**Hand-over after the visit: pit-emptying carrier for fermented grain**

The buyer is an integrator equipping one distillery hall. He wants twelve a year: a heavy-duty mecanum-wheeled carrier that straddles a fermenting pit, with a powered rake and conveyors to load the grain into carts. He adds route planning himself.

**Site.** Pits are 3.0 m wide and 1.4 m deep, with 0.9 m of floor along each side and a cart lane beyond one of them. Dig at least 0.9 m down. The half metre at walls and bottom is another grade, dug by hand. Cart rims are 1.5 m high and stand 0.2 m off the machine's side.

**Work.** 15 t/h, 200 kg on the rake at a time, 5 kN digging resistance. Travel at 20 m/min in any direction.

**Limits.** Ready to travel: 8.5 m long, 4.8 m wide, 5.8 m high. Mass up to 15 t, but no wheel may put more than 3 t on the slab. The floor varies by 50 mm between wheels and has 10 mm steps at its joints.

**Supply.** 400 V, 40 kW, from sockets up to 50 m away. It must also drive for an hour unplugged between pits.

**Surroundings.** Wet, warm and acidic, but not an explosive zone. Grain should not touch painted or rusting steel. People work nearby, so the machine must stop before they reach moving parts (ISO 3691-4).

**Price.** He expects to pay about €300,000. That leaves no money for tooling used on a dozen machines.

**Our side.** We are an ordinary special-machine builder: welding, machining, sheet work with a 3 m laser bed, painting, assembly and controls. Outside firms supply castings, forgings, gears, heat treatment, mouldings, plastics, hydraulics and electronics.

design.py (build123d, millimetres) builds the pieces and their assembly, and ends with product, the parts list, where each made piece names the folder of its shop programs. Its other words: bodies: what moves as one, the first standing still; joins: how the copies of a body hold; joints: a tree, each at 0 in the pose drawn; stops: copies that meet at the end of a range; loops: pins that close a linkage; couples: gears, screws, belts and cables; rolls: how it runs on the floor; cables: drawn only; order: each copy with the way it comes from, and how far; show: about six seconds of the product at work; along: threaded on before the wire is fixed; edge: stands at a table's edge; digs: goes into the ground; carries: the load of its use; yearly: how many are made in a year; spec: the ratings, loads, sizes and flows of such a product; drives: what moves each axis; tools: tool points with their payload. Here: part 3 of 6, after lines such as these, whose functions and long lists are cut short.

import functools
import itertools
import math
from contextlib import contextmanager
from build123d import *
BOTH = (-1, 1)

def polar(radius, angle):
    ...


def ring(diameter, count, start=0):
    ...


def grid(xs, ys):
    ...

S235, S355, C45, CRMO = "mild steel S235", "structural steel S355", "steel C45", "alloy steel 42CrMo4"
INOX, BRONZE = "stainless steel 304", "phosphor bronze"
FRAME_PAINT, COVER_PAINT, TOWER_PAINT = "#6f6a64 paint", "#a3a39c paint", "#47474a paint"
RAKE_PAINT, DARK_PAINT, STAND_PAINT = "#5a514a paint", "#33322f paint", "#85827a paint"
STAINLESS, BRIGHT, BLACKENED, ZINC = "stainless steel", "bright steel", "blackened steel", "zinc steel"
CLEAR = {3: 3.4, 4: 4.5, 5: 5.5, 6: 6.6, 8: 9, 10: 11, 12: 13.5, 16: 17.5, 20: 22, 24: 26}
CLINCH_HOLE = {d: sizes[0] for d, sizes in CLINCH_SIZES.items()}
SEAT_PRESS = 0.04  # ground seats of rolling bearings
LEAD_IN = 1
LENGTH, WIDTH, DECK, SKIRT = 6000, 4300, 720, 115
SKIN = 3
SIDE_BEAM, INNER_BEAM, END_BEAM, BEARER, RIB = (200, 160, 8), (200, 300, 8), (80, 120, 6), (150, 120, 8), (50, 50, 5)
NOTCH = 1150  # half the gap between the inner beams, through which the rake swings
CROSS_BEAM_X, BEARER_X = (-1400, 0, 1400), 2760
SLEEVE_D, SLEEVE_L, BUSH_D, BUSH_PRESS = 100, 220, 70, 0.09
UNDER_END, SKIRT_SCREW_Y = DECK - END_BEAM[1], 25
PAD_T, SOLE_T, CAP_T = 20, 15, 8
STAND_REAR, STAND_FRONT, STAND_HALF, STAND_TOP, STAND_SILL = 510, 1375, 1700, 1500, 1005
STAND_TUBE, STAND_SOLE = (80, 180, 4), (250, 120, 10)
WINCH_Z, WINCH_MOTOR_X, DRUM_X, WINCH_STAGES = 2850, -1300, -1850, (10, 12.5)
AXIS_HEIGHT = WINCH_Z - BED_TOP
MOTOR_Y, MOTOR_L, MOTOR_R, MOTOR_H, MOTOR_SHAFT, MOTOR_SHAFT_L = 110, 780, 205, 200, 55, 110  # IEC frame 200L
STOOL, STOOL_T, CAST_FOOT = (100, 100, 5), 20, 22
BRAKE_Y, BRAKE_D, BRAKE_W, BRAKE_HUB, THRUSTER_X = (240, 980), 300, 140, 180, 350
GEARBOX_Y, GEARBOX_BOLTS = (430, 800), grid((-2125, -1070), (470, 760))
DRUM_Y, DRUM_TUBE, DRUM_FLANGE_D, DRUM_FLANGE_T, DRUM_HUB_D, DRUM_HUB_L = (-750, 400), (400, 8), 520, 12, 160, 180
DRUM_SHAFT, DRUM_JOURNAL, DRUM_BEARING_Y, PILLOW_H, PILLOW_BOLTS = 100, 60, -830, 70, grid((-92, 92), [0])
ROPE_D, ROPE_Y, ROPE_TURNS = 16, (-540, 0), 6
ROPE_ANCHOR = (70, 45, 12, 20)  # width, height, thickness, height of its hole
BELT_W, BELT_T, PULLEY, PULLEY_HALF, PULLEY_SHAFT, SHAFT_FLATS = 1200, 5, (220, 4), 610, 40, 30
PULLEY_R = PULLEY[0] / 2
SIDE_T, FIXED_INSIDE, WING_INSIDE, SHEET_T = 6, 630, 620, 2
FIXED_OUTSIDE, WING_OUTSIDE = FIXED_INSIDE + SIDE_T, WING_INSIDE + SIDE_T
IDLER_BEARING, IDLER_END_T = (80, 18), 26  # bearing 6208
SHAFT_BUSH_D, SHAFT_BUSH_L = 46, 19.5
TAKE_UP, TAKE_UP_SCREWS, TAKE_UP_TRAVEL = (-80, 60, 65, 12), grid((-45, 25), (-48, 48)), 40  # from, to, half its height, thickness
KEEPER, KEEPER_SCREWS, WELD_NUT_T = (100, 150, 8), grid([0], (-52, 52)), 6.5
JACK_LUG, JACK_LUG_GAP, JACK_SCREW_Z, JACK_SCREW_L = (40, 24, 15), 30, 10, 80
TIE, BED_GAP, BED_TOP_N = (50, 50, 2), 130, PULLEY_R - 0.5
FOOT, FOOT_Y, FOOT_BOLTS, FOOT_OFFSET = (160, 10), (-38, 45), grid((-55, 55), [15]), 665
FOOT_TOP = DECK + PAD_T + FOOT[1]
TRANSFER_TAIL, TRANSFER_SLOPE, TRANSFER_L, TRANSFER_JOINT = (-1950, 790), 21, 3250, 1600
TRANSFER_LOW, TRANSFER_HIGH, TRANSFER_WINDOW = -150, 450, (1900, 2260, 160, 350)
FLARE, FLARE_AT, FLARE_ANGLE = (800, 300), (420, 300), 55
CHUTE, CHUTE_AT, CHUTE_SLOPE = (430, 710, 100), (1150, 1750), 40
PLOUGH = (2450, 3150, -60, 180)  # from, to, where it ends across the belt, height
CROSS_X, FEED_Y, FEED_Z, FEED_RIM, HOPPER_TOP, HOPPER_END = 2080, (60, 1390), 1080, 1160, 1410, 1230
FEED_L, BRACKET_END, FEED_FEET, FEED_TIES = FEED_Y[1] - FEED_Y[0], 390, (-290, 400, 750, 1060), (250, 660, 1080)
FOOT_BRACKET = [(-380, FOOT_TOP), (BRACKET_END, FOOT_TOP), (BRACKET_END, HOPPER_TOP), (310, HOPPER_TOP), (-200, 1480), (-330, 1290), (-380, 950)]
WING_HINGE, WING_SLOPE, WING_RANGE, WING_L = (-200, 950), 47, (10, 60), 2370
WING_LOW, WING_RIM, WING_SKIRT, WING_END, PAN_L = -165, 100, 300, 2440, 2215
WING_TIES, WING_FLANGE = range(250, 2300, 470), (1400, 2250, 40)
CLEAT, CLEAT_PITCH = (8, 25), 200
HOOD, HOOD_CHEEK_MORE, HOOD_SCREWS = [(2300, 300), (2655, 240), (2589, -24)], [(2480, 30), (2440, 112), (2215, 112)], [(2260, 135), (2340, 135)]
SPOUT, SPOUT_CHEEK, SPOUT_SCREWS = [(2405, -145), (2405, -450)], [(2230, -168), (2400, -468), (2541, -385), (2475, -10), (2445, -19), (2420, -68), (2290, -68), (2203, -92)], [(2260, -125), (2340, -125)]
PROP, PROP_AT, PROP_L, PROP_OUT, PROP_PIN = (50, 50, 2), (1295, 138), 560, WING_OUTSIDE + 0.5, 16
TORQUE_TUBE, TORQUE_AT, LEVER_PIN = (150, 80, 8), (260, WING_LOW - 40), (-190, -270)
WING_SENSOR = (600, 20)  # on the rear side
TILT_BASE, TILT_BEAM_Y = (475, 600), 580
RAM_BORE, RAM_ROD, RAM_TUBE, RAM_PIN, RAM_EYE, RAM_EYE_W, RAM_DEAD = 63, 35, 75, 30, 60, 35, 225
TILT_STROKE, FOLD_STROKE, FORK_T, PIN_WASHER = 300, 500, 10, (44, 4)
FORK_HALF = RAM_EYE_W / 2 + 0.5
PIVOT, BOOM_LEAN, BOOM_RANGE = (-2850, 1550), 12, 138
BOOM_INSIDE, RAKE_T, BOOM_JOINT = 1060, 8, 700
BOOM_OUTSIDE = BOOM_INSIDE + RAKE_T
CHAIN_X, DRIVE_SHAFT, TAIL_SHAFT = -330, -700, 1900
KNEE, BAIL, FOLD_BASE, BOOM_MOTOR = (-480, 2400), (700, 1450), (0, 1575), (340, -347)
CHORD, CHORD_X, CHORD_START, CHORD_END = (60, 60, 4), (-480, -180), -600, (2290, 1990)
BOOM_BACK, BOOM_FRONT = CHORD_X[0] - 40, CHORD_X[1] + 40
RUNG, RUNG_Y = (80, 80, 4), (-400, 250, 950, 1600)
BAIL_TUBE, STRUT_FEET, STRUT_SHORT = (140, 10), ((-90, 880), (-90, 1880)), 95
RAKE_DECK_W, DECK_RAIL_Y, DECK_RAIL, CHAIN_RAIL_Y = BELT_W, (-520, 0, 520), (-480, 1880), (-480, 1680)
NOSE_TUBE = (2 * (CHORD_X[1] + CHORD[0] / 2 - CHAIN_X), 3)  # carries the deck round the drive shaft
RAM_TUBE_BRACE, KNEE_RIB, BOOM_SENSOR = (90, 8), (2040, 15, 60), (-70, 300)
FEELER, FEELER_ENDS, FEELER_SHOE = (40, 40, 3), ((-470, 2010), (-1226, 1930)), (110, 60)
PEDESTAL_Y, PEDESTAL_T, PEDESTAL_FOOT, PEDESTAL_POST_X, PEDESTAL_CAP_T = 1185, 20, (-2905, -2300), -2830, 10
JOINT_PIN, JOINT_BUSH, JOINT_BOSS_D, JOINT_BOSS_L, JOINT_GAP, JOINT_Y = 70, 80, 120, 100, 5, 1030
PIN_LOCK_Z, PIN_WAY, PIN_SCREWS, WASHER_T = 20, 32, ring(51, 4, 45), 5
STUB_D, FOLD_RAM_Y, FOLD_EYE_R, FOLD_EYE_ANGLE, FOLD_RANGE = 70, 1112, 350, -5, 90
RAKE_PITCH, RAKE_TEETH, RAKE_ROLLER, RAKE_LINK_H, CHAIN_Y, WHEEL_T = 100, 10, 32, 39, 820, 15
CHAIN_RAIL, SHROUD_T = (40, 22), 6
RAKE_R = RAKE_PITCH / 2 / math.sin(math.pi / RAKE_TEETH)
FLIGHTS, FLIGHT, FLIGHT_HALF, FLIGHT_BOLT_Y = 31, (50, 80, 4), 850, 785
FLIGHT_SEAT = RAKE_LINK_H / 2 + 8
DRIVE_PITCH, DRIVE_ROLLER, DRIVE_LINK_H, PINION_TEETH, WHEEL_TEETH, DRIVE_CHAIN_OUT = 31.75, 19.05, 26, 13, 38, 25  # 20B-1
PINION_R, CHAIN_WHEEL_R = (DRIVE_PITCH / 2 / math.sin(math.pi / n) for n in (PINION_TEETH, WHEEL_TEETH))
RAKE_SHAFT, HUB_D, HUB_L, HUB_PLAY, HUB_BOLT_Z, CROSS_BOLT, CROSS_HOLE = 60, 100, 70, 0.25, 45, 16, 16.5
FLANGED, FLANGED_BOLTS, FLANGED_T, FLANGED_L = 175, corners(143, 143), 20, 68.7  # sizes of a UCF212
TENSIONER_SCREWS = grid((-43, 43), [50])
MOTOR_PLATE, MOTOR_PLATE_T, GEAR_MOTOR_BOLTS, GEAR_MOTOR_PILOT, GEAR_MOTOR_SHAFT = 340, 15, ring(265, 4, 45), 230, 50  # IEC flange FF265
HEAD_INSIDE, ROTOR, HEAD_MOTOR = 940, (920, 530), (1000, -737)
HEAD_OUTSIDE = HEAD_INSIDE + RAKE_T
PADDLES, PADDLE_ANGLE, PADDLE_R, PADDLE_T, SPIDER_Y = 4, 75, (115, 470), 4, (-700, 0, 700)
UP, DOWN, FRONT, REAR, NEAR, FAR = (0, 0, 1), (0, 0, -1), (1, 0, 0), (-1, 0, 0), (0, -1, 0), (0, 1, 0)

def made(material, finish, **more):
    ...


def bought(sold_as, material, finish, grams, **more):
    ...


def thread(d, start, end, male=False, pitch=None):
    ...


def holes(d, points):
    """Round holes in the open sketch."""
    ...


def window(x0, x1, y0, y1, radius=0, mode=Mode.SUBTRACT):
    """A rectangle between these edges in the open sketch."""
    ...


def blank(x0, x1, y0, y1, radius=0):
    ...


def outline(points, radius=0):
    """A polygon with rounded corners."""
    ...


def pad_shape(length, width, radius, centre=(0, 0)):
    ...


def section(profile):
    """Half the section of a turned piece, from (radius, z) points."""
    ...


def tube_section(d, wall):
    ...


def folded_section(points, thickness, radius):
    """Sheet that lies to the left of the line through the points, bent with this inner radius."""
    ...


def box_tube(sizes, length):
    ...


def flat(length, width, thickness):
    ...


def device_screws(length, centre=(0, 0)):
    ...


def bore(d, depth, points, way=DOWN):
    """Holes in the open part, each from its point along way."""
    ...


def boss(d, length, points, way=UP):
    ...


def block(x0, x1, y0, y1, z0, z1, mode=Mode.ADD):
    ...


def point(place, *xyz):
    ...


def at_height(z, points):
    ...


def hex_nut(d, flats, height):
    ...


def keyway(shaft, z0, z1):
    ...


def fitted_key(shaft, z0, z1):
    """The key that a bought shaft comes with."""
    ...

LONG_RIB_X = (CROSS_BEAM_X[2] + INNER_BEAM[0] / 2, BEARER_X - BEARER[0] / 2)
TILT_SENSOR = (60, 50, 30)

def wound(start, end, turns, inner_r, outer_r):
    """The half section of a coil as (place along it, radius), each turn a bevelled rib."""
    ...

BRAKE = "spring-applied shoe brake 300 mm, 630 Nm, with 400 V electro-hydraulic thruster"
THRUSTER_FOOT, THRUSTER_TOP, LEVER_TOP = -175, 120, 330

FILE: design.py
@bought(BRAKE, "aluminium", "#b5183c paint", 17000)
def make_thruster():
    with BuildPart() as thruster:
        with Locations(Location(Plane((THRUSTER_X, 0, 0), z_dir=FAR))):
            add(revolve(section([(0, THRUSTER_FOOT), (60, THRUSTER_FOOT), (80, THRUSTER_FOOT + 20), (80, -10), (84, -10), (84, 5), (80, 5), (80, THRUSTER_TOP - 40), (55, THRUSTER_TOP), (25, THRUSTER_TOP + 10),
                                 (25, THRUSTER_TOP + 90), (12, THRUSTER_TOP + 90), (12, LEVER_TOP - 37), (0, LEVER_TOP - 37)]), Axis.Z, mode=Mode.PRIVATE))
    return thruster.part


GEARBOX = "helical gearbox 125:1, 550 centres, 18 kNm"
GEAR_W = GEARBOX_Y[1] - GEARBOX_Y[0]
SHAFTS_APART = WINCH_MOTOR_X - DRUM_X
GEAR_ROOM = GEAR_W - 140.2


@bought(GEARBOX, "cast iron", DARK_PAINT, 190000)
def make_gearbox_case():
    """From the output axis at the case's near face: X forward, Y up, Z toward the near side."""
    with BuildPart() as case:
        extrude(Plane.XY.offset(-50) * outline([(-240, -AXIS_HEIGHT + 10), (740, -AXIS_HEIGHT + 10), (740, 110), (400, 245), (-130, 245), (-240, 140)], 30), GEAR_W - 100, dir=DOWN)
        block(-298, 805, -AXIS_HEIGHT, CAST_FOOT - AXIS_HEIGHT, -GEAR_W, 0)
        block(-255, 755, -15, 15, 25 - GEAR_W, -25)  # joint flange
        for x, d in ((0, 200), (SHAFTS_APART, 130)):
            boss(d, GEAR_W, [(x, 0, 0)], DOWN)
        extrude(Plane.XY.offset(-70) * outline([(-220, -280), (720, -280), (720, 90), (395, 225), (-120, 225), (-220, 130)]), GEAR_W - 140, dir=DOWN, mode=Mode.SUBTRACT)
        bore(DRUM_SHAFT + 9.1, GEAR_W - 20, [(0, 0, 0)])
        bore(MOTOR_SHAFT + 5.1, GEAR_W, [(SHAFTS_APART, 0, 0)])
        bore(60.1, GEAR_W - 110, [(SHAFTS_APART / 2, 0, -55)])
        bore(CLEAR[16], CAST_FOOT, [(x - DRUM_X, CAST_FOOT - AXIS_HEIGHT, GEARBOX_Y[0] - y) for x, y in GEARBOX_BOLTS], NEAR)
    return case.part


@bought(GEARBOX, "steel", BRIGHT, 75000)
def make_gearbox_output():
    reach = GEARBOX_Y[0] - DRUM_Y[1]
    with BuildPart() as shaft:
        boss(DRUM_SHAFT + 9, GEAR_W - 25 + reach, [(0, 0, reach)], DOWN)
        boss(DRUM_SHAFT, DRUM_HUB_L, [(0, 0, reach)])
        boss(DRUM_SHAFT + 30, 10, [(0, 0, -70.1), (0, 0, -60.1 - GEAR_ROOM)], DOWN)
        boss(431.6, 100, [(0, 0, -75)], DOWN)
        fitted_key(DRUM_SHAFT, reach + 5, reach + DRUM_HUB_L - 5)
    return shaft.part


@bought(GEARBOX, "steel", BRIGHT, 45000)
def make_gearbox_layshaft():
    with BuildPart() as shaft:
        boss(60, GEAR_W - 112, [(0, 0, -56)], DOWN)
        boss(118, GEAR_ROOM, [(0, 0, -70.1)], DOWN)
        boss(439.6, 60, [(0, 0, -215)], DOWN)
    return shaft.part


@bought(GEARBOX, "steel", BRIGHT, 26000)
def make_gearbox_input():
    near, far = GEARBOX_Y[0] - MOTOR_Y - MOTOR_SHAFT_L - 5, GEARBOX_Y[0] - BRAKE_Y[1] - BRAKE_HUB / 2
    seats = GEARBOX_Y[0] - BRAKE_Y[0] - BRAKE_HUB / 2, GEARBOX_Y[0] - BRAKE_Y[1] + BRAKE_HUB / 2
    with BuildPart() as shaft:
        boss(MOTOR_SHAFT, near - far, [(0, 0, far)])
        boss(MOTOR_SHAFT + 5, seats[0] - seats[1], [(0, 0, seats[1])])
        boss(110, GEAR_ROOM, [(0, 0, -70.1)], DOWN)
        for z0, z1 in ((seats[0] + 20, near - 5), (far + 20, seats[1] - 20)):
            fitted_key(MOTOR_SHAFT, z0, z1)
    return shaft.part


DRUM_L = DRUM_Y[1] - DRUM_Y[0]


@made(S355, DARK_PAINT)
def make_drum_barrel():
    with BuildPart() as barrel:
        extrude(tube_section(*DRUM_TUBE), DRUM_L / 2 - DRUM_FLANGE_T, both=True)
    return barrel.part


@made(S355, DARK_PAINT)
def make_drum_flange():
    with BuildPart() as flange:
        with BuildSketch():
            Circle(DRUM_FLANGE_D / 2)
            Circle(DRUM_HUB_D / 2 + 0.2, mode=Mode.SUBTRACT)
        extrude(amount=DRUM_FLANGE_T / 2, both=True)
    return flange.part


@made(S355, DARK_PAINT)
def make_drum_hub():
    with BuildPart() as hub:
        extrude(tube_section(DRUM_HUB_D, (DRUM_HUB_D - DRUM_SHAFT) / 2), DRUM_HUB_L)
        chamfer(hub.edges().filter_by(GeomType.CIRCLE), LEAD_IN)
        keyway(DRUM_SHAFT, 0, DRUM_HUB_L)
    return hub.part


JOURNAL_SEAT = DRUM_Y[0] - DRUM_BEARING_Y - 30


@made(S355, DARK_PAINT)
def make_drum_journal():
    r = DRUM_JOURNAL / 2 - 0.01
    with BuildPart() as journal:
        revolve(section([(0, -30), (DRUM_HUB_D / 2, -30), (DRUM_HUB_D / 2, 12), (r + 8, 12), (r + 8, JOURNAL_SEAT), (r, JOURNAL_SEAT), (r, JOURNAL_SEAT + 69), (r - LEAD_IN, JOURNAL_SEAT + 70), (0, JOURNAL_SEAT + 70)]), Axis.Z)
    return journal.part


PILLOW = "plummer block with self-aligning bearing, shaft 60"


@bought(PILLOW, "cast iron", DARK_PAINT, 4000)
def make_plummer_housing():
    with BuildPart() as housing:
        block(-120, 120, -PILLOW_H, CAST_FOOT - PILLOW_H, -33, 33)
        boss(2 * PILLOW_H - 4, 50, [(0, 0, -25)])
        bore(76.1, 80, [(0, 0, 40)])
        bore(96, 20.2, [(0, 0, 10.1)])
        bore(CLEAR[16], CAST_FOOT, [(x, CAST_FOOT - PILLOW_H, z) for x, z in PILLOW_BOLTS], NEAR)
    return housing.part


@bought(PILLOW, "bearing steel 100Cr6", BRIGHT, 900)
def make_plummer_ring():
    with BuildPart() as ring:
        boss(76, 60, [(0, 0, -30)])
        boss(95.9, 20, [(0, 0, -10)])
        bore(DRUM_JOURNAL, 60, [(0, 0, 30)])
    return ring.part


ANCHOR_Z = ROPE_TURNS * ROPE_D + 4


@made(S355, DARK_PAINT)
def make_rope_anchor():
    r, (width, height, thickness, eye) = DRUM_TUBE[0] / 2, ROPE_ANCHOR
    with BuildPart() as lug:
        with BuildSketch():
            blank(-width / 2, width / 2, r - 20, r + height, 12)
            Circle(r, mode=Mode.SUBTRACT)
            holes(ROPE_D + 2, [(0, r + eye)])
        extrude(amount=thickness / 2, both=True)
    return lug.part


@bought("steel wire rope 16 mm, compacted, 215 kN: the turns on the drum, with a clamped end stop", "steel", "#4b4844 paint", 9000)
def make_rope_turns():
    r = DRUM_TUBE[0] / 2
    with BuildPart() as turns:
        revolve(section([(radius, z) for z, radius in wound(0, ROPE_TURNS * ROPE_D, ROPE_TURNS, r, r + ROPE_D)]), Axis.Z)
        boss(ROPE_D - 1, ROPE_D + ROPE_ANCHOR[2], [(0, r + ROPE_ANCHOR[3], ANCHOR_Z - ROPE_D + 2)])
        boss(2 * ROPE_D, 45, [(0, r + ROPE_ANCHOR[3], ANCHOR_Z + ROPE_ANCHOR[2])])
    return turns.part


# ---- Belts and pulleys

DRUM_MOTOR = "drum motor 220 x 1220, 400 V 3 kW, 0.6 m/s, with backstop"
DRUM_END, WING_DRUM_END = FIXED_OUTSIDE + TAKE_UP[3], WING_OUTSIDE + TAKE_UP[3]


def drum_core(half):
    """The shoulders of its flats lie against the drum plates."""
    with BuildPart() as core:
        boss(PULLEY_SHAFT, 2 * half, [(0, 0, -half)])
        boss(170, 520, [(0, 0, 40 - PULLEY_HALF)])  # motor and gears
        boss(60, 2 * PULLEY_HALF - 60.2, [(0, 0, 30.1 - PULLEY_HALF)])
        for end, side in grid(BOTH, BOTH):
            block(-PULLEY_SHAFT, PULLEY_SHAFT, *sorted((side * SHAFT_FLATS / 2, side * PULLEY_SHAFT)), *sorted((end * (half - TAKE_UP[3] - 0.5), end * half)), Mode.SUBTRACT)
    return core.part


@bought(DRUM_MOTOR, "steel", BRIGHT, 42000)
def make_drum_motor_core():
    return drum_core(DRUM_END)


@bought(DRUM_MOTOR, "steel", BRIGHT, 42000)
def make_wing_motor_core():
    return drum_core(WING_DRUM_END)


@bought(DRUM_MOTOR, INOX, STAINLESS, 33000)
def make_drum_motor_shell():
    with BuildPart() as shell:
        boss(PULLEY[0], 2 * PULLEY_HALF, [(0, 0, -PULLEY_HALF)])
        bore(PULLEY[0] - 2 * PULLEY[1], 2 * PULLEY_HALF - 60, [(0, 0, PULLEY_HALF - 30)])
        bore(PULLEY_SHAFT + 0.1, 2 * PULLEY_HALF, [(0, 0, PULLEY_HALF)])
    return shell.part


@made(INOX, STAINLESS)
def make_idler_tube():
    with BuildPart() as tube:
        extrude(tube_section(*PULLEY), PULLEY_HALF - 6, both=True)
    return tube.part


@made(INOX, STAINLESS)
def make_idler_end():
    seat, width = (IDLER_BEARING[0] - SEAT_PRESS) / 2, IDLER_BEARING[1]
    spigot = PULLEY_R - PULLEY[1] - 0.2
    with BuildPart() as end:
        revolve(section([(seat + LEAD_IN, 0), (PULLEY_R - 1, 0), (PULLEY_R - 1, -6), (spigot, -6), (spigot, -IDLER_END_T), (seat - 5, -IDLER_END_T), (seat - 5, -width), (seat, -width), (seat, -LEAD_IN)]), Axis.Z)
    return end.part


BALL_BEARING = "sealed stainless ball bearing 40 x 80 x 18"


@bought(BALL_BEARING, "stainless steel 420", BRIGHT, 230)
def make_idler_outer_ring():
    with BuildPart() as outer:
        extrude(tube_section(IDLER_BEARING[0], 13), -IDLER_BEARING[1])
        bore(60, 6, [(0, 0, -6)])
    return outer.part


@bought(BALL_BEARING, "stainless steel 420", BRIGHT, 140)
def make_idler_inner_ring():
    with BuildPart() as inner_ring:
        extrude(tube_section(53.9, 6.95), -IDLER_BEARING[1])
        extrude(Pos(0, 0, -6.05) * tube_section(59.9, 5), -5.9)
    return inner_ring.part


@made(INOX, STAINLESS)
def make_idler_shaft():
    """Ground bar, h7."""
    with BuildPart() as shaft:
        boss(PULLEY_SHAFT, 2 * FIXED_OUTSIDE, [(0, 0, -FIXED_OUTSIDE)])
        for end in BOTH:
            bore(12, 35, [(0, 0, end * FIXED_OUTSIDE)], (0, 0, -end))
    return shaft.part


@made(BRONZE, "bronze")
def make_shaft_bush():
    with BuildPart() as bush:
        extrude(tube_section(SHAFT_BUSH_D + BUSH_PRESS, (SHAFT_BUSH_D + BUSH_PRESS - PULLEY_SHAFT - 0.2) / 2), SHAFT_BUSH_L)
        chamfer(bush.edges().filter_by(GeomType.CIRCLE), 0.5)
    return bush.part


@made(S355, ZINC)
def make_drum_plate():
    start, end, half, thickness = TAKE_UP
    with BuildPart() as plate:
        with BuildSketch():
            blank(start, end, -half, half, 10)
            with Locations(*TAKE_UP_SCREWS):
                SlotCenterToCenter(TAKE_UP_TRAVEL, CLEAR[8], mode=Mode.SUBTRACT)
            RectangleRounded(PULLEY_SHAFT + 0.6, SHAFT_FLATS + 0.5, 1, mode=Mode.SUBTRACT)
        extrude(amount=thickness / 2, both=True)
    return plate.part


@made(INOX, STAINLESS)
def make_idler_plate():
    with BuildPart() as plate:
        with BuildSketch():
            RectangleRounded(*KEEPER[:2], 15)
            holes(CLEAR[6], KEEPER_SCREWS)
            holes(CLEAR[12], [(0, 0)])
        extrude(amount=KEEPER[2] / 2, both=True)
    return plate.part


@made(INOX, STAINLESS)
def make_jack_lug():
    width, height, thickness = JACK_LUG
    with BuildPart() as lug:
        with BuildSketch():
            blank(-width / 2, width / 2, -JACK_SCREW_Z, height - JACK_SCREW_Z)
            holes(10, [(0, 0)])
        extrude(amount=thickness / 2, both=True)
    return lug.part


@bought("hexagon weld nut DIN 929 M8, stainless", INOX, STAINLESS, 6, threads=[thread(8, (0, 0, 0), (0, 0, WELD_NUT_T))])
def make_weld_nut():
    return hex_nut(8, 14, WELD_NUT_T)


def belt(length, cleats=False):
    with BuildPart() as band:
        with BuildSketch():
            with Locations((length / 2, 0)):
                SlotCenterToCenter(length, PULLEY[0] + 2 * BELT_T)
                SlotCenterToCenter(length, PULLEY[0], mode=Mode.SUBTRACT)
            if cleats:
                with Locations(*round_the_loop(length, PULLEY_R + BELT_T - 1, round((2 * length + math.pi * PULLEY[0]) / CLEAT_PITCH))):
                    Rectangle(CLEAT[0], CLEAT[1] + 1, align=(Align.CENTER, Align.MIN))
        extrude(amount=BELT_W / 2, both=True)
    return band.part


def round_the_loop(length, radius, count):
    """Even places on a loop round (0, 0) and (length, 0), each with Y outward."""
    half, places = length + math.pi * radius, []
    for k in range(count):
        back, run = divmod(2 * half * k / count, half)
        turn = Pos(length, 0) * Rot(0, 0, 180) if back else Location()
        places.append(turn * Pos(min(run, length), 0) * Rot(0, 0, -math.degrees(max(run - length, 0) / radius)) * Pos(0, radius))
    return places


BELT_COLOUR = "#8f7645 rubber"


@bought("food-grade conveyor belt 1200 x 5, 7190 endless", "rubber NBR", BELT_COLOUR, 52000)
def make_transfer_belt():
    return belt(TRANSFER_L)


@bought("food-grade conveyor belt 1200 x 5, 3350 endless", "rubber NBR", BELT_COLOUR, 24000)
def make_feed_belt():
    return belt(FEED_L)


@bought("food-grade cleated conveyor belt 1200 x 5, 5430 endless", "rubber NBR", BELT_COLOUR, 47000)
def make_wing_belt():
    return belt(WING_L, cleats=True)


def drum_seat(x, y=0):
    """The open slot and bolt holes for a drum motor's shaft, in the open sketch."""
    with Locations((x + 100, y)):
        SlotCenterToCenter(200 + TAKE_UP_TRAVEL, PULLEY_SHAFT + 1, mode=Mode.SUBTRACT)
    holes(CLEAR[8], [(x + dx, y + dy) for dx, dy in TAKE_UP_SCREWS])


def idler_seat(x, y):
    holes(PULLEY_SHAFT + 0.4, [(x, y)])
    holes(6, [(x + dx, y + dy) for dx, dy in KEEPER_SCREWS])


@made(INOX, STAINLESS)
def make_cross_tie():
    return box_tube(TIE, 2 * FIXED_INSIDE)


def foot_plate(hole, thickness):
    with BuildPart() as plate:
        with BuildSketch():
            blank(-FOOT[0] / 2, FOOT[0] / 2, *FOOT_Y, 5)
            holes(hole, FOOT_BOLTS)
        extrude(amount=thickness / 2, both=True)
    return plate.part


@made(S355, FRAME_PAINT)
def make_foot_pad():
    return foot_plate(12, PAD_T)


@made(INOX, STAINLESS)
def make_conveyor_foot():
    return foot_plate(CLEAR[12], FOOT[1])


# ---- Transfer belt

def on_transfer(x, z):
    return tuple(Vector(x - TRANSFER_TAIL[0], z - TRANSFER_TAIL[1]).rotate(Axis.Z, -TRANSFER_SLOPE))[:2]


TRANSFER_LEGS = ((CROSS_BEAM_X[0], FOOT_TOP), (STAND_REAR + STAND_TUBE[0] / 2, STAND_TOP + PAD_T + FOOT[1]))


def transfer_leg(x, z):
    rear, front = (on_transfer(x + i * (FOOT[0] / 2 - 10), z) for i in BOTH)
    return [(rear[0] - 30, TRANSFER_LOW), rear, front, (front[0] + 110, TRANSFER_LOW)]


@made(INOX, STAINLESS)
def make_transfer_tail_side():
    with BuildPart() as side:
        with BuildSketch():
            add(outline([(-90, -90), (-30, TRANSFER_LOW), *transfer_leg(*TRANSFER_LEGS[0]), (TRANSFER_JOINT, TRANSFER_LOW), (TRANSFER_JOINT, TRANSFER_HIGH), (FLARE_AT[0] + FLARE[0] + 30, TRANSFER_HIGH),
                         (FLARE_AT[0] + FLARE[0] + 10, FLARE_AT[1]), (260, FLARE_AT[1]), (0, 120), (-90, 60)]))
            idler_seat(0, 0)
        extrude(amount=SIDE_T / 2, both=True)
    return side.part


@made(INOX, STAINLESS)
def make_transfer_head_side():
    end = TRANSFER_L + 90
    with BuildPart() as side:
        with BuildSketch():
            add(outline([(TRANSFER_JOINT, TRANSFER_LOW), *transfer_leg(*TRANSFER_LEGS[1]), (end - 300, TRANSFER_LOW), (end - 160, -380), (end, -380), (end, 200), (end - 150, 340), (TRANSFER_WINDOW[1] + 150, TRANSFER_HIGH - 50),
                         (TRANSFER_JOINT, TRANSFER_HIGH)]))
            window(*TRANSFER_WINDOW, 25)
            drum_seat(TRANSFER_L)
        extrude(amount=SIDE_T / 2, both=True)
    return side.part


@made(INOX, STAINLESS)
def make_transfer_bed():
    return flat(TRANSFER_L - 2 * BED_GAP - 20, 2 * FIXED_INSIDE, SHEET_T)


@made(INOX, STAINLESS)
def make_hopper_flare():
    return flat(*FLARE, SKIN)


PLOUGH_RUN = (PLOUGH[1] - PLOUGH[0], FIXED_INSIDE + PLOUGH[2] - 3)


@made(INOX, STAINLESS)
def make_plough():
    return flat(round(math.hypot(*PLOUGH_RUN)), PLOUGH[3], SIDE_T)


@made(INOX, STAINLESS)
def make_chute():
    length, width, height = CHUTE
    with BuildPart() as chute:
        extrude(Plane.YZ * folded_section([(-width / 2, height), (-width / 2, 0), (width / 2, 0), (width / 2, height)], SHEET_T, 1.5 * SHEET_T), length)
    return chute.part


# ---- Feed belt

@made(INOX, STAINLESS)
def make_foot_bracket():
    with BuildPart() as bracket:
        with BuildSketch():
            add(outline(FOOT_BRACKET))
            idler_seat(FEED_Y[0], FEED_Z)
            idler_seat(*WING_HINGE)
            with Locations((60, 1290)):
                SlotOverall(150, 60, rotation=90, mode=Mode.SUBTRACT)
            window(-40, 280, FOOT_TOP + 40, 900, 20)
        extrude(amount=SIDE_T / 2, both=True)
    return bracket.part


@made(INOX, STAINLESS)
def make_feed_side():
    end = FEED_Y[1] + 90
    with BuildPart() as side:
        with BuildSketch():
            add(outline([(BRACKET_END, FOOT_TOP), (NOTCH - 10, FOOT_TOP), (HOPPER_END, 950), (end, 990), (end, FEED_RIM), (HOPPER_END + 10, FEED_RIM), (HOPPER_END + 10, HOPPER_TOP), (BRACKET_END, HOPPER_TOP)]))
            drum_seat(FEED_Y[1], FEED_Z)
        extrude(amount=SIDE_T / 2, both=True)
    return side.part


GUSSET = (70, 45)


@made(INOX, STAINLESS)
def make_feed_gusset():
    with BuildPart() as gusset:
        extrude(outline([(0, 0), (GUSSET[0], 0), (GUSSET[1], FEED_RIM - FOOT_TOP - SIDE_T), (0, FEED_RIM - FOOT_TOP - SIDE_T)]), SIDE_T / 2, both=True)
    return gusset.part


@made(INOX, STAINLESS)
def make_feed_flange():
    return flat(GUSSET[1] + 10, HOPPER_END - BRACKET_END, SIDE_T)


@made(INOX, STAINLESS)
def make_feed_bed():
    return flat(FEED_L - 2 * BED_GAP, 2 * FIXED_INSIDE, SHEET_T)


HOPPER_SILL = FEED_Z + 120


@made(INOX, STAINLESS)
def make_hopper_end():
    return flat(2 * FIXED_INSIDE, HOPPER_TOP - HOPPER_SILL, SKIN)


# ---- Wing

WING_BOSS_D = 70


@made(INOX, STAINLESS)
def make_wing_side():
    x = TORQUE_AT[0]
    with BuildPart() as side:
        with BuildSketch():
            add(outline([(-60, WING_LOW), (x - 165, WING_LOW), (x - 85, WING_LOW - 88), (x + 85, WING_LOW - 88), (x + 165, WING_LOW), (WING_END, WING_LOW), (WING_END, 160), (2030, 160), (2000, WING_SKIRT), (430, WING_SKIRT),
                         (330, WING_RIM), (-60, WING_RIM), (-120, 40), (-120, -105)]))
            holes(WING_BOSS_D + 0.4, [(0, 0)])
            holes(CLEAR[6], HOOD_SCREWS + SPOUT_SCREWS)
            holes(12.5, [PROP_AT])
            holes(5, device_screws(TILT_SENSOR[0], WING_SENSOR))
            drum_seat(WING_L)
        extrude(amount=SIDE_T / 2, both=True)
    return side.part


@made(INOX, STAINLESS)
def make_wing_boss():
    with BuildPart() as hub:
        extrude(tube_section(WING_BOSS_D, (WING_BOSS_D - SHAFT_BUSH_D) / 2), SHAFT_BUSH_L)
        chamfer(hub.edges().filter_by(GeomType.CIRCLE), 0.5)
    return hub.part


@made(INOX, STAINLESS)
def make_wing_tie():
    return box_tube(TIE, 2 * WING_INSIDE)


@made(S355, STAND_PAINT)
def make_torque_tube():
    return box_tube(TORQUE_TUBE, 2 * WING_INSIDE)


@made(INOX, STAINLESS)
def make_wing_bed():
    return flat(WING_L - 2 * BED_GAP, 2 * WING_INSIDE, SHEET_T)


@made(INOX, STAINLESS)
def make_wing_pan():
    return flat(PAN_L, WING_INSIDE - 0.5, SHEET_T)


SEAM_STRIP = (400, 2150, 20)


@made(INOX, STAINLESS)
def make_seam_strip():
    return flat(SEAM_STRIP[1] - SEAM_STRIP[0], SEAM_STRIP[2], SKIN)


@made(INOX, STAINLESS)
def make_wing_flange():
    return flat(WING_FLANGE[1] - WING_FLANGE[0], WING_FLANGE[2], SIDE_T)


HOOD_HALF = WING_INSIDE - SKIN


@made(INOX, STAINLESS)
def make_hood():
    with BuildPart() as hood:
        extrude(folded_section(HOOD[::-1], SHEET_T, 3 * SHEET_T), HOOD_HALF, both=True)
    return hood.part


def end_cheek(points, screw_holes):
    with BuildPart() as cheek:
        with BuildSketch():
            add(outline(points, 8))
            holes(CLINCH_HOLE[6], screw_holes)
        extrude(amount=SKIN / 2, both=True)
    return cheek.part


@made(INOX, STAINLESS)
def make_hood_cheek():
    return end_cheek(HOOD + HOOD_CHEEK_MORE, HOOD_SCREWS)


@made(INOX, STAINLESS)
def make_spout():
    return flat(round(math.dist(*SPOUT)), 2 * HOOD_HALF, SHEET_T)


@made(INOX, STAINLESS)
def make_spout_cheek():
    return end_cheek(SPOUT_CHEEK, SPOUT_SCREWS)


@made(INOX, STAINLESS)
def make_prop_leg():
    with BuildPart() as leg:
        add(box_tube(PROP, PROP_L + 30))
        bore(PROP_PIN + 0.5, PROP[0], [(-PROP[0] / 2, 0, (PROP_L - 30) / 2)], FRONT)
    return leg.part


@made(INOX, STAINLESS)
def make_prop_bar():
    return box_tube(PROP, 2 * PROP_OUT)


@bought("stainless pivot bolt, 16 x 51 shoulder, M12", INOX, STAINLESS, 140, threads=[thread(12, (0, 0, 0), (0, 0, -22), male=True)])
def make_prop_bolt():
    with BuildPart() as bolt:
        boss(12, 22, [(0, 0, 0)], DOWN)
        boss(PROP_PIN, PROP[0] + 1, [(0, 0, 0)])
        with BuildSketch(Plane.XY.offset(PROP[0] + 1)):
            RegularPolygon(12, 6, major_radius=False)
        extrude(amount=10)
    return bolt.part


@made(S355, STAND_PAINT)
def make_tilt_lever():
    (x, y), (half, deep) = TORQUE_AT, (size / 2 for size in TORQUE_TUBE[:2])
    with BuildPart() as lever:
        with BuildSketch():
            add(outline([(x - half, y + deep - 8), (x - half, y - deep), (x + half, y - deep), (x + half, y - deep - 23), (LEVER_PIN[0], LEVER_PIN[1] - 40), (LEVER_PIN[0], LEVER_PIN[1] + 40)]))
            with Locations(LEVER_PIN):
                Circle(40)
                Circle(RAM_PIN / 2 + 0.15, mode=Mode.SUBTRACT)
        extrude(amount=FORK_T / 2, both=True)
    return lever.part


@made(S355, FRAME_PAINT)
def make_tilt_beam():
    return box_tube(END_BEAM, LONG_RIB_X[1] - LONG_RIB_X[0])


@made(S355, FRAME_PAINT)
def make_tilt_lug():
    (y, z), face = TILT_BASE, TILT_BEAM_Y - END_BEAM[0] / 2
    with BuildPart() as lug:
        with BuildSketch():
            add(outline([(y, z - 40), (face + END_BEAM[0], z - 40), (face + END_BEAM[0], UNDER_END), (face, UNDER_END), (face, DECK - 15), (y, z + 40)]))
            with Locations(TILT_BASE):
                Circle(40)
                Circle(RAM_PIN / 2 + 0.15, mode=Mode.SUBTRACT)
        extrude(amount=FORK_T / 2, both=True)
    return lug.part


FORK_W = 2 * (FORK_HALF + FORK_T)


@made(CRMO, BLACKENED)
def make_fork_pin():
    r = RAM_PIN / 2 - 0.03
    with BuildPart() as pin:
        revolve(section([(0, 6), (20, 6), (20, 0), (r, 0), (r, LEAD_IN - FORK_W), (r - LEAD_IN, -FORK_W), (0, -FORK_W)]), Axis.Z)
        bore(10, 28, [(0, 0, -FORK_W)], UP)
    return pin.part


@made(S355, ZINC)
def make_pin_washer():
    with BuildPart() as washer:
        extrude(tube_section(PIN_WASHER[0], (PIN_WASHER[0] - CLEAR[10]) / 2), PIN_WASHER[1] / 2, both=True)
    return washer.part


def ram_eye(x, way):
    boss(RAM_EYE, RAM_EYE_W, [(x, 0, -RAM_EYE_W / 2)])
    block(*sorted((x, x + way * 46)), -20, 20, -RAM_EYE_W / 2, RAM_EYE_W / 2)
    bore(RAM_PIN + 0.1, RAM_EYE_W, [(x, 0, RAM_EYE_W / 2)])

def ram_ports(stroke):
    return 70, stroke + 120


def ram_barrel(stroke):
    """From its pin along X; the ports face +Y."""
    with BuildPart() as tube:
        boss(RAM_TUBE, stroke + 134, [(44, 0, 0)], FRONT)
        ram_eye(0, 1)
        boss(26, RAM_TUBE / 2 + 12, [(x, 0, 0) for x in ram_ports(stroke)], FAR)
        bore(RAM_BORE, stroke + 50, [(62, 0, 0)], FRONT)
        bore(RAM_ROD + 0.1, stroke + 145, [(62, 0, 0)], FRONT)
    return tube.part


def ram_rod(stroke):
    with BuildPart() as rod:
        boss(RAM_BORE - 0.1, 50, [(62, 0, 0)], FRONT)
        boss(RAM_ROD, stroke + RAM_DEAD - 96, [(62, 0, 0)], FRONT)
        ram_eye(stroke + RAM_DEAD, -1)
    return rod.part


TILT_RAM = "welded oil cylinder 63/35, 300 stroke, 160 bar, with load-holding valve"


@bought(TILT_RAM, "steel", DARK_PAINT, 7200)
def make_tilt_barrel():
    return ram_barrel(TILT_STROKE)


@bought(TILT_RAM, "steel", "chrome", 4900)
def make_tilt_rod():
    return ram_rod(TILT_STROKE)


# ---- Rake boom

def lattice(triangles, bar):
    """A window in each triangle of the open sketch, which leaves bars of this width along its sides."""
    for corner_points in triangles:
        a, b, c = (Vector(p) for p in corner_points)
        sides = (b - c).length, (c - a).length, (a - b).length
        centre = (a * sides[0] + b * sides[1] + c * sides[2]) / sum(sides)
        shrink = 1 - bar / 2 / (abs((b - a).cross(c - a).Z) / sum(sides))
        add(outline([tuple(centre + (p - centre) * shrink)[:2] for p in (a, b, c)], 12), mode=Mode.SUBTRACT)


def warren(left, right, start, end, bays):
    nodes = [((left, right)[k % 2], start + (end - start) * k / (bays + 1)) for k in range(bays + 2)]
    return list(zip(nodes, nodes[1:], nodes[2:]))


def disc(centre, radius):
    with Locations(centre):
        Circle(radius)


def shaft_seat(x, y, travel=0):
    """For a flange bearing; with travel, its holes are slots along Y."""
    for d, points in ((RAKE_SHAFT + 16, [(x, y)]), (CLEAR[16], [(x + dx, y + dy) for dx, dy in FLANGED_BOLTS])):
        with Locations(*points):
            SlotCenterToCenter(travel, d, 90, mode=Mode.SUBTRACT) if travel else Circle(d / 2, mode=Mode.SUBTRACT)


def slack_run(shaft, motor, side):
    """The middle of the outer edge of a drive chain's slack run, with Y away from the chain."""
    line = Vector(motor) - Vector(shaft)
    turn = math.degrees(math.atan2(line.Y, line.X) - side * math.asin((CHAIN_WHEEL_R - PINION_R) / line.length)) + 90 - 90 * side
    return Pos(Vector(shaft) + line / 2) * Rot(0, 0, turn) * Pos(0, (CHAIN_WHEEL_R + PINION_R + DRIVE_LINK_H) / 2)


BOOM_TENSIONER, HEAD_TENSIONER = slack_run((CHAIN_X, DRIVE_SHAFT), BOOM_MOTOR, -1), slack_run(ROTOR, HEAD_MOTOR, 1)


def tensioner_seat(place, root):
    add(place * pad_shape(120, 80 + root, 10, (0, 40 - root / 2)))
    holes(8, [tuple(point(place, x, y, 0)) for x, y in TENSIONER_SCREWS])


@made(S355, RAKE_PAINT)
def make_boom_foot_plate():
    edge, (_, y) = BOOM_MOTOR[0] - MOTOR_PLATE / 2, BOOM_MOTOR
    with BuildPart() as plate:
        with BuildSketch():
            add(outline([(BOOM_BACK, BOOM_JOINT), (BOOM_BACK, DRIVE_SHAFT - 30), (BOOM_BACK + 80, DRIVE_SHAFT - 110), (BOOM_FRONT - 80, DRIVE_SHAFT - 110), (edge, y - MOTOR_PLATE / 2), (edge, 40), (BOOM_FRONT + 60, BOOM_JOINT)]))
            lattice(warren(*CHORD_X, DRIVE_SHAFT + 150, BOOM_JOINT, 3) + [((-140, -560), (120, -250), (-140, -60))], 80)
            shaft_seat(CHAIN_X, DRIVE_SHAFT)
            tensioner_seat(BOOM_TENSIONER, 90)
            holes(5, device_screws(TILT_SENSOR[0], BOOM_SENSOR))
            holes(JOINT_BOSS_D + 0.4, [(0, 0)])
        extrude(amount=RAKE_T / 2, both=True)
    return plate.part


@made(S355, RAKE_PAINT)
def make_boom_top_plate():
    with BuildPart() as plate:
        with BuildSketch():
            add(outline([(BOOM_BACK, BOOM_JOINT), (BOOM_FRONT + 60, BOOM_JOINT), (50, 920), (50, 1000), (BOOM_FRONT + 20, 1150), (BOOM_FRONT + 20, 1330), (80, 1500), (80, 1840), (BOOM_FRONT, 2020), (KNEE[0] + 85, KNEE[1]),
                         (KNEE[0] - 85, KNEE[1]), (BOOM_BACK, 2200), (BOOM_BACK, 950), (BOOM_BACK - 90, 760)]))
            disc(KNEE, 85)
            lattice(warren(*CHORD_X, BOOM_JOINT + 40, TAIL_SHAFT - 120, 3), 80)
            shaft_seat(CHAIN_X, TAIL_SHAFT, TAKE_UP_TRAVEL)
            holes(JOINT_BOSS_D + 0.4, [KNEE])
            holes(STUB_D + 0.4, [FOLD_BASE])
        extrude(amount=RAKE_T / 2, both=True)
    return plate.part


@made(S355, RAKE_PAINT)
def make_back_chord():
    return box_tube(CHORD, CHORD_END[0] - CHORD_START)


@made(S355, RAKE_PAINT)
def make_front_chord():
    return box_tube(CHORD, CHORD_END[1] - CHORD_START)


@made(S355, RAKE_PAINT)
def make_boom_rung():
    return box_tube(RUNG, 2 * BOOM_INSIDE)


@made(S355, RAKE_PAINT)
def make_deck_rail():
    return box_tube(CHORD, DECK_RAIL[1] - DECK_RAIL[0])


@made(S355, RAKE_PAINT)
def make_chain_rail():
    return flat(*CHAIN_RAIL, CHAIN_RAIL_Y[1] - CHAIN_RAIL_Y[0])


@made(INOX, STAINLESS)
def make_rake_deck():
    return flat(RAKE_DECK_W, TAIL_SHAFT - DRIVE_SHAFT, SKIN)


def round_tube(sizes, length):
    with BuildPart() as tube:
        extrude(tube_section(*sizes), length / 2, both=True)
    return tube.part


@made(INOX, STAINLESS)
def make_nose_tube():
    return round_tube(NOSE_TUBE, RAKE_DECK_W)


@made(S355, RAKE_PAINT)
def make_boom_brace():
    return round_tube(RAM_TUBE_BRACE, 2 * BOOM_INSIDE)


@made(S355, RAKE_PAINT)
def make_head_brace():
    return round_tube(RAM_TUBE_BRACE, 2 * HEAD_INSIDE)


@made(S355, RAKE_PAINT)
def make_knee_rib():
    start, thickness, height = KNEE_RIB
    end = KNEE[1] - JOINT_BOSS_D / 2
    with BuildPart() as rib:
        extrude(outline([(start, 0), (end, 0), (end, height), (end - 100, height), (start, 15)]), thickness / 2, both=True)
    return rib.part


def towards(p, q, by):
    return tuple(Vector(p) + (Vector(q) - Vector(p)).normalized() * by)[:2]


STRUTS = [(foot, towards(BAIL, foot, STRUT_SHORT)) for foot in STRUT_FEET]


@made(S355, RAKE_PAINT)
def make_lower_strut():
    return box_tube(CHORD, round(math.dist(*STRUTS[0])))


@made(S355, RAKE_PAINT)
def make_upper_strut():
    return box_tube(CHORD, round(math.dist(*STRUTS[1])))


@made(S355, RAKE_PAINT)
def make_bail_plate():
    with BuildPart() as plate:
        extrude(outline([(100, -70), (100, 70), (0, 100), (-240, 165), (-240, -215), (0, -100)], 20), RAKE_T / 2, both=True)
    return plate.part


@made(S355, RAKE_PAINT)
def make_bail():
    return round_tube(BAIL_TUBE, 2 * BOOM_INSIDE)


ROPE_EYE_R = BAIL_TUBE[0] / 2 + ROPE_D


@bought("steel wire rope 16 mm: the swaged eye", "steel", "#4b4844 paint", 900)
def make_rope_eye():
    with BuildPart() as eye:
        extrude(tube_section(2 * ROPE_EYE_R, ROPE_D), ROPE_D / 2, both=True)
    return eye.part


@made(S355, RAKE_PAINT)
def make_feeler():
    return box_tube(FEELER, round(math.dist(*FEELER_ENDS)))


@made(S355, RAKE_PAINT)
def make_feeler_shoe():
    return flat(FEELER_SHOE[1], FEELER_SHOE[0], RAKE_T)


@made(S355, RAKE_PAINT)
def make_motor_plate():
    with BuildPart() as plate:
        with BuildSketch():
            Circle(MOTOR_PLATE / 2)
            blank(-MOTOR_PLATE / 2, MOTOR_PLATE / 2, 0, MOTOR_PLATE / 2)
            holes(GEAR_MOTOR_PILOT + 0.4, [(0, 0)])
            holes(12, GEAR_MOTOR_BOLTS)
        extrude(amount=MOTOR_PLATE_T / 2, both=True)
    return plate.part


# ---- Pivot and knee

@made(S355, FRAME_PAINT)
def make_pedestal():
    x, z = PIVOT
    with BuildPart() as plate:
        with BuildSketch():
            add(outline([(PEDESTAL_FOOT[0], DECK), (PEDESTAL_FOOT[1], DECK), (PEDESTAL_FOOT[1], DECK + 60), (x + 85, z + 35), (x - 92, z)]))
            disc(PIVOT, 92)
            holes(JOINT_BOSS_D + 0.4, [PIVOT])
            lattice([((PEDESTAL_FOOT[0] + 60, DECK), (PEDESTAL_FOOT[1], DECK), (x + 30, z - 60))], 200)
        extrude(amount=PEDESTAL_T / 2, both=True)
    return plate.part


PEDESTAL_POST_H = PIVOT[1] - JOINT_BOSS_D / 2 - PEDESTAL_CAP_T - DECK


@made(S355, FRAME_PAINT)
def make_pedestal_post():
    return box_tube(BEARER, PEDESTAL_POST_H)


@made(S355, FRAME_PAINT)
def make_pedestal_cap():
    with BuildPart() as cap:
        extrude(pad_shape(*BEARER[:2], 2 * BEARER[2]), PEDESTAL_CAP_T / 2, both=True)
    return cap.part


def joint_boss(d):
    with BuildPart() as sleeve:
        extrude(tube_section(JOINT_BOSS_D, (JOINT_BOSS_D - d) / 2), JOINT_BOSS_L)
        chamfer(sleeve.edges().filter_by(GeomType.CIRCLE), LEAD_IN)
    return sleeve.part


@made(S355, RAKE_PAINT)
def make_bush_boss():
    return joint_boss(JOINT_BUSH)


@made(S355, RAKE_PAINT)
def make_pin_boss():
    with BuildPart() as sleeve:
        add(joint_boss(JOINT_PIN))
        bore(10, JOINT_BOSS_D / 2, [(JOINT_BOSS_D / 2, 0, PIN_LOCK_Z)], REAR)
    return sleeve.part


@made(BRONZE, "bronze")
def make_joint_bush():
    r, seat, collar = JOINT_PIN / 2 + 0.15, (JOINT_BUSH + BUSH_PRESS) / 2, JOINT_GAP - 1
    with BuildPart() as bush:
        revolve(section([(r + LEAD_IN, collar), (50, collar), (50, 0), (seat, 0), (seat, 2 - JOINT_BOSS_L), (seat - LEAD_IN, 1 - JOINT_BOSS_L), (r, 1 - JOINT_BOSS_L), (r, collar - LEAD_IN)]), Axis.Z)
    return bush.part


JOINT_PIN_L = 2 * JOINT_BOSS_L + JOINT_GAP + 1


@made(CRMO, BLACKENED)
def make_joint_pin():
    """Hollow: cables and hoses cross the joint on its axis."""
    r = JOINT_PIN / 2 - 0.05
    with BuildPart() as pin:
        revolve(section([(PIN_WAY / 2, 10), (44, 10), (44, 0), (r, 0), (r, 2 - JOINT_PIN_L), (r - 2, -JOINT_PIN_L), (PIN_WAY / 2, -JOINT_PIN_L)]), Axis.Z)
        bore(8, 22, at_height(-JOINT_PIN_L, PIN_SCREWS), UP)
    return pin.part


@made(S355, ZINC)
def make_joint_washer():
    with BuildPart() as washer:
        with BuildSketch():
            Circle(50)
            holes(PIN_WAY, [(0, 0)])
            holes(CLEAR[8], PIN_SCREWS)
        extrude(amount=WASHER_T / 2, both=True)
    return washer.part


STUB_END = FOLD_RAM_Y + FORK_HALF


def stub(root):
    """A welded pin for a cylinder's eye; Z is the distance from the middle of the rake."""
    r, shoulder = RAM_PIN / 2 - 0.03, FOLD_RAM_Y - FORK_HALF
    with BuildPart() as pin:
        revolve(section([(0, root - 10), (STUB_D / 2, root - 10), (STUB_D / 2, shoulder - 12), (23, shoulder), (r, shoulder), (r, STUB_END - LEAD_IN), (r - LEAD_IN, STUB_END), (0, STUB_END)]), Axis.Z)
        bore(10, 28, [(0, 0, STUB_END)])
    return pin.part


@made(CRMO, RAKE_PAINT)
def make_boom_stub():
    return stub(BOOM_INSIDE)


@made(CRMO, RAKE_PAINT)
def make_head_stub():
    return stub(HEAD_INSIDE)


FOLD_RAM = "welded oil cylinder 63/35, 500 stroke, 160 bar, with load-holding valve"


@bought(FOLD_RAM, "steel", DARK_PAINT, 9200)
def make_fold_barrel():
    return ram_barrel(FOLD_STROKE)


@bought(FOLD_RAM, "steel", "chrome", 6400)
def make_fold_rod():
    return ram_rod(FOLD_STROKE)


# ---- Shafts, chains and their drives

def rake_shaft(half, hubs):
    """Ground bar, h7. Each hub is driven by a cross bolt of grade 12.9; the inverter limits the torque."""
    with BuildPart() as shaft:
        boss(RAKE_SHAFT, 2 * half, [(0, 0, -half)])
        bore(CROSS_HOLE, RAKE_SHAFT, [(RAKE_SHAFT / 2, 0, z) for z in hubs], REAR)
    return shaft.part


CHAIN_HUBS = [s * (CHAIN_Y - HUB_BOLT_Z + 20) for s in BOTH]
WHEEL_HUB = DRIVE_CHAIN_OUT - 20 + HUB_BOLT_Z  # from the side plate to the chain wheel's bolt
SHAFT_OUT = DRIVE_CHAIN_OUT - 20 + HUB_L


@made(CRMO, BRIGHT)
def make_drive_shaft():
    return rake_shaft(BOOM_OUTSIDE + SHAFT_OUT, [*CHAIN_HUBS, -BOOM_OUTSIDE - WHEEL_HUB])


@made(CRMO, BRIGHT)
def make_tail_shaft():
    return rake_shaft(BOOM_OUTSIDE + 5, CHAIN_HUBS)


@made(CRMO, BRIGHT)
def make_rotor_shaft():
    return rake_shaft(HEAD_OUTSIDE + SHAFT_OUT, [*(z + HUB_BOLT_Z - 20 for z in SPIDER_Y), HEAD_OUTSIDE + WHEEL_HUB])


@made(S355, RAKE_PAINT)
def make_shaft_hub():
    """The plate that it carries lies at z = 0."""
    with BuildPart() as hub:
        extrude(Pos(0, 0, -20) * tube_section(HUB_D, (HUB_D - RAKE_SHAFT - HUB_PLAY) / 2), HUB_L)
        chamfer(hub.edges().filter_by(GeomType.CIRCLE), LEAD_IN)
        bore(CROSS_BOLT, HUB_D, [(HUB_D / 2, 0, HUB_BOLT_Z - 20)], REAR)
        bore(CROSS_HOLE, HUB_D / 2, [(HUB_D / 2, 0, HUB_BOLT_Z - 20)], REAR)
    return hub.part


def teeth(radius, count, roller):
    """A chain wheel's outline, in the open sketch."""
    seat = roller / 2 + 0.3
    Circle(radius + 0.45 * roller)
    with PolarLocations(radius, count):
        Circle(seat, mode=Mode.SUBTRACT)
        add(outline([(-0.5 * seat, -0.86 * seat), (1.3 * seat, -1.9 * seat), (1.3 * seat, 1.9 * seat), (-0.5 * seat, 0.86 * seat)]), mode=Mode.SUBTRACT)


@made(S355, RAKE_PAINT)
def make_rake_sprocket():
    with BuildPart() as wheel:
        with BuildSketch():
            teeth(RAKE_R, RAKE_TEETH, RAKE_ROLLER)
            holes(HUB_D + 0.4, [(0, 0)])
        extrude(amount=WHEEL_T / 2, both=True)
    return wheel.part


@made(S355, RAKE_PAINT)
def make_sprocket_shroud():
    """The chain's link plates ride on it."""
    with BuildPart() as shroud:
        with BuildSketch():
            Circle(RAKE_R - RAKE_LINK_H / 2 - 0.05)
            holes(HUB_D + 0.4, [(0, 0)])
        extrude(amount=SHROUD_T / 2, both=True)
    return shroud.part


@made(S355, RAKE_PAINT)
def make_chain_wheel():
    with BuildPart() as wheel:
        with BuildSketch():
            teeth(CHAIN_WHEEL_R, WHEEL_TEETH, DRIVE_ROLLER)
            holes(HUB_D + 0.4, [(0, 0)])
            holes(80, ring(240, 6))
        extrude(amount=WHEEL_T / 2, both=True)
    return wheel.part


@bought("hub sprocket 20B-1, 13 teeth, bored 50 and keyed", C45, BLACKENED, 2400, threads=[thread(8, (-45, 0, 15), (-GEAR_MOTOR_SHAFT / 2, 0, 15))])
def make_pinion():
    with BuildPart() as wheel:
        with BuildSketch():
            teeth(PINION_R, PINION_TEETH, DRIVE_ROLLER)
        extrude(amount=WHEEL_T / 2, both=True)
        boss(90, 57, [(0, 0, -35)])
        bore(GEAR_MOTOR_SHAFT, 57, [(0, 0, 22)])
        keyway(GEAR_MOTOR_SHAFT, -35, 22)
        bore(8, 45, [(0, 0, 15)], REAR)
    return wheel.part


@bought("sprung chain tensioner with slide shoe for 20B-1, 40 mm stroke", "steel", ZINC, 900)
def make_chain_tensioner():
    with BuildPart() as tensioner:
        block(-55, 55, 30, 70, 0, 4)
        block(-30, 30, 20, 72, 0, 46)
        block(-45, 45, 0, 20, 6, 44)
        bore(CLEAR[8], 4, at_height(4, TENSIONER_SCREWS))
    return tensioner.part


def chain_loop(length, first_r, second_r, pitch, roller, height, plate):
    """A chain round wheels at (0, 0) and (length, 0): its two rows of plates, and the rollers of its straight runs."""
    lean = math.degrees(math.asin((first_r - second_r) / length))
    rim = lambda x, r, side: Vector(x, 0) + Vector(0, side * r).rotate(Axis.Z, -side * lean)
    with BuildSketch() as band:
        for grow, mode in ((height / 2, Mode.ADD), (-height / 2, Mode.SUBTRACT)):
            a, b = first_r + grow, second_r + grow
            with BuildLine():
                Line(rim(0, a, 1), rim(length, b, 1))
                ThreePointArc(rim(length, b, 1), (length + b, 0), rim(length, b, -1))
                Line(rim(length, b, -1), rim(0, a, -1))
                ThreePointArc(rim(0, a, -1), (-a, 0), rim(0, a, 1))
            make_face(mode=mode)
    inside = WHEEL_T / 2 + 0.04
    with BuildPart() as chain:
        for z in (inside, -inside - plate):
            extrude(Pos(0, 0, z) * band.sketch, plate, dir=UP)
        runs = [(rim(0, first_r, side), rim(length, second_r, side)) for side in BOTH]
        boss(roller, 2 * inside, [p + (q - p).normalized() * at - Vector(0, 0, inside) for p, q in runs for at in range(150, int(length) - 140, round(pitch))])
    return chain.part


RAKE_L = TAIL_SHAFT - DRIVE_SHAFT
FLIGHT_PLACES = [place * Pos(0, FLIGHT_SEAT) for place in round_the_loop(RAKE_L, RAKE_R, FLIGHTS)]
FLIGHT_BOLT_Z = FLIGHT_BOLT_Y - CHAIN_Y


@bought("stainless conveyor chain, 100 pitch, 62 links, 112 kN, with a tapped attachment on every second link", "stainless steel 420", STAINLESS, 38000,
        threads=[thread(8, point(place, 0, 0, z), point(place, 0, -8, z)) for place in FLIGHT_PLACES for z in (FLIGHT_BOLT_Z, -FLIGHT_BOLT_Z)])
def make_rake_chain():
    with BuildPart() as tab:
        block(-25, 25, -8, 0, FLIGHT_BOLT_Z - 13, 13 - FLIGHT_BOLT_Z)
        for side in BOTH:
            block(-20, 20, -14, 0, *sorted((side * 8.5, side * 12)))
        bore(8, 8, [(0, 0, z) for z in (FLIGHT_BOLT_Z, -FLIGHT_BOLT_Z)], NEAR)
    with BuildPart() as chain:
        add(chain_loop(RAKE_L, RAKE_R, RAKE_R, RAKE_PITCH, RAKE_ROLLER, RAKE_LINK_H, 5))
        with Locations(*FLIGHT_PLACES):
            add(tab.part)
    return chain.part


BOOM_CHAIN_L, HEAD_CHAIN_L = math.dist((CHAIN_X, DRIVE_SHAFT), BOOM_MOTOR), math.dist(ROTOR, HEAD_MOTOR)


@bought("roller chain 20B-1, 74 links", "steel", BLACKENED, 8700)
def make_boom_drive_chain():
    return chain_loop(BOOM_CHAIN_L, CHAIN_WHEEL_R, PINION_R, DRIVE_PITCH, DRIVE_ROLLER, DRIVE_LINK_H, 9)


@bought("roller chain 20B-1, 106 links", "steel", BLACKENED, 12400)
def make_rotor_drive_chain():
    return chain_loop(HEAD_CHAIN_L, CHAIN_WHEEL_R, PINION_R, DRIVE_PITCH, DRIVE_ROLLER, DRIVE_LINK_H, 9)


@made(INOX, STAINLESS)
def make_flight():
    width, height, wall = FLIGHT
    with BuildPart() as flight:
        extrude(outline([(0, 0), (width, 0), (width, wall), (wall, wall), (wall, height), (0, height)]), FLIGHT_HALF, both=True)
        bore(CLEAR[8], wall, [(width / 2, 0, s * FLIGHT_BOLT_Y) for s in BOTH], FAR)
    return flight.part


FLANGED_UNIT = "sealed four-bolt flange bearing, shaft 60, with set-screw collar"


@bought(FLANGED_UNIT, "cast iron", DARK_PAINT, 3800)
def make_flanged_housing():
    with BuildPart() as housing:
        extrude(pad_shape(FLANGED, FLANGED, 16), FLANGED_T)
        boss(136, 48, [(0, 0, 0)])
        bore(76.1, 48, [(0, 0, 48)])
        bore(96, 20.2, [(0, 0, 39.1)])
        bore(19, FLANGED_T, at_height(FLANGED_T, FLANGED_BOLTS))
    return housing.part


COLLAR_SCREW = (RAKE_SHAFT / 2 + 10, 0, FLANGED_L - 10)


@bought(FLANGED_UNIT, "bearing steel 100Cr6", BRIGHT, 700, threads=[thread(10, (38, *COLLAR_SCREW[1:]), (RAKE_SHAFT / 2, *COLLAR_SCREW[1:]))])
def make_flanged_ring():
    with BuildPart() as collar:
        boss(76, FLANGED_L - 3.6, [(0, 0, 3.6)])
        boss(95.9, 20, [(0, 0, 19)])
        bore(RAKE_SHAFT, FLANGED_L, [(0, 0, FLANGED_L)])
        bore(10, RAKE_SHAFT, [(0, *COLLAR_SCREW[1:])], FRONT)
    return collar.part


GEAR_MOTOR = "helical gear motor 400 V 7.5 kW, 60 rpm, 1150 Nm, flange 300, with brake"
GEAR_MOTOR_BOX = (0, 175, -470)


@bought(GEAR_MOTOR, "cast iron", "#24406e paint", 98000)
def make_gear_motor_case():
    """From the face of its flange; the shaft points along Z."""
    with BuildPart() as case:
        revolve(section([(0, 4), (GEAR_MOTOR_PILOT / 2, 4), (GEAR_MOTOR_PILOT / 2, 0), (150, 0), (150, -16), (105, -16), (105, -70), (135, -110), (135, -290), (108, -300), (108, -600), (132, -600), (132, -730), (110, -750), (0, -750)]), Axis.Z)
        with BuildSketch(Plane.XY.offset(-320)):
            with PolarLocations(115, 24):
                Rectangle(30, 5)
        extrude(amount=-280)
        block(-65, 65, 100, GEAR_MOTOR_BOX[1], GEAR_MOTOR_BOX[2] - 70, GEAR_MOTOR_BOX[2] + 70)
        revolve(section([(0, 4), (30.05, 4), (30.05, -110), (100, -110), (100, -180), (0, -180)]), Axis.Z, mode=Mode.SUBTRACT)
        bore(CLEAR[12], 16, at_height(0, GEAR_MOTOR_BOLTS))
    return case.part


PINION_Z = MOTOR_PLATE_T + DRIVE_CHAIN_OUT


@bought(GEAR_MOTOR, "steel", BRIGHT, 12000)
def make_gear_motor_shaft():
    r = GEAR_MOTOR_SHAFT / 2
    with BuildPart() as shaft:
        revolve(section([(0, PINION_Z + 22), (r, PINION_Z + 22), (r, PINION_Z - 35), (30, PINION_Z - 35), (30, -110.1), (95, -110.1), (95, -179.9), (0, -179.9)]), Axis.Z)
        fitted_key(GEAR_MOTOR_SHAFT, PINION_Z - 33, PINION_Z + 20)
    return shaft.part


# ---- Rake head

FOLD_EYE = polar(FOLD_EYE_R, FOLD_EYE_ANGLE)
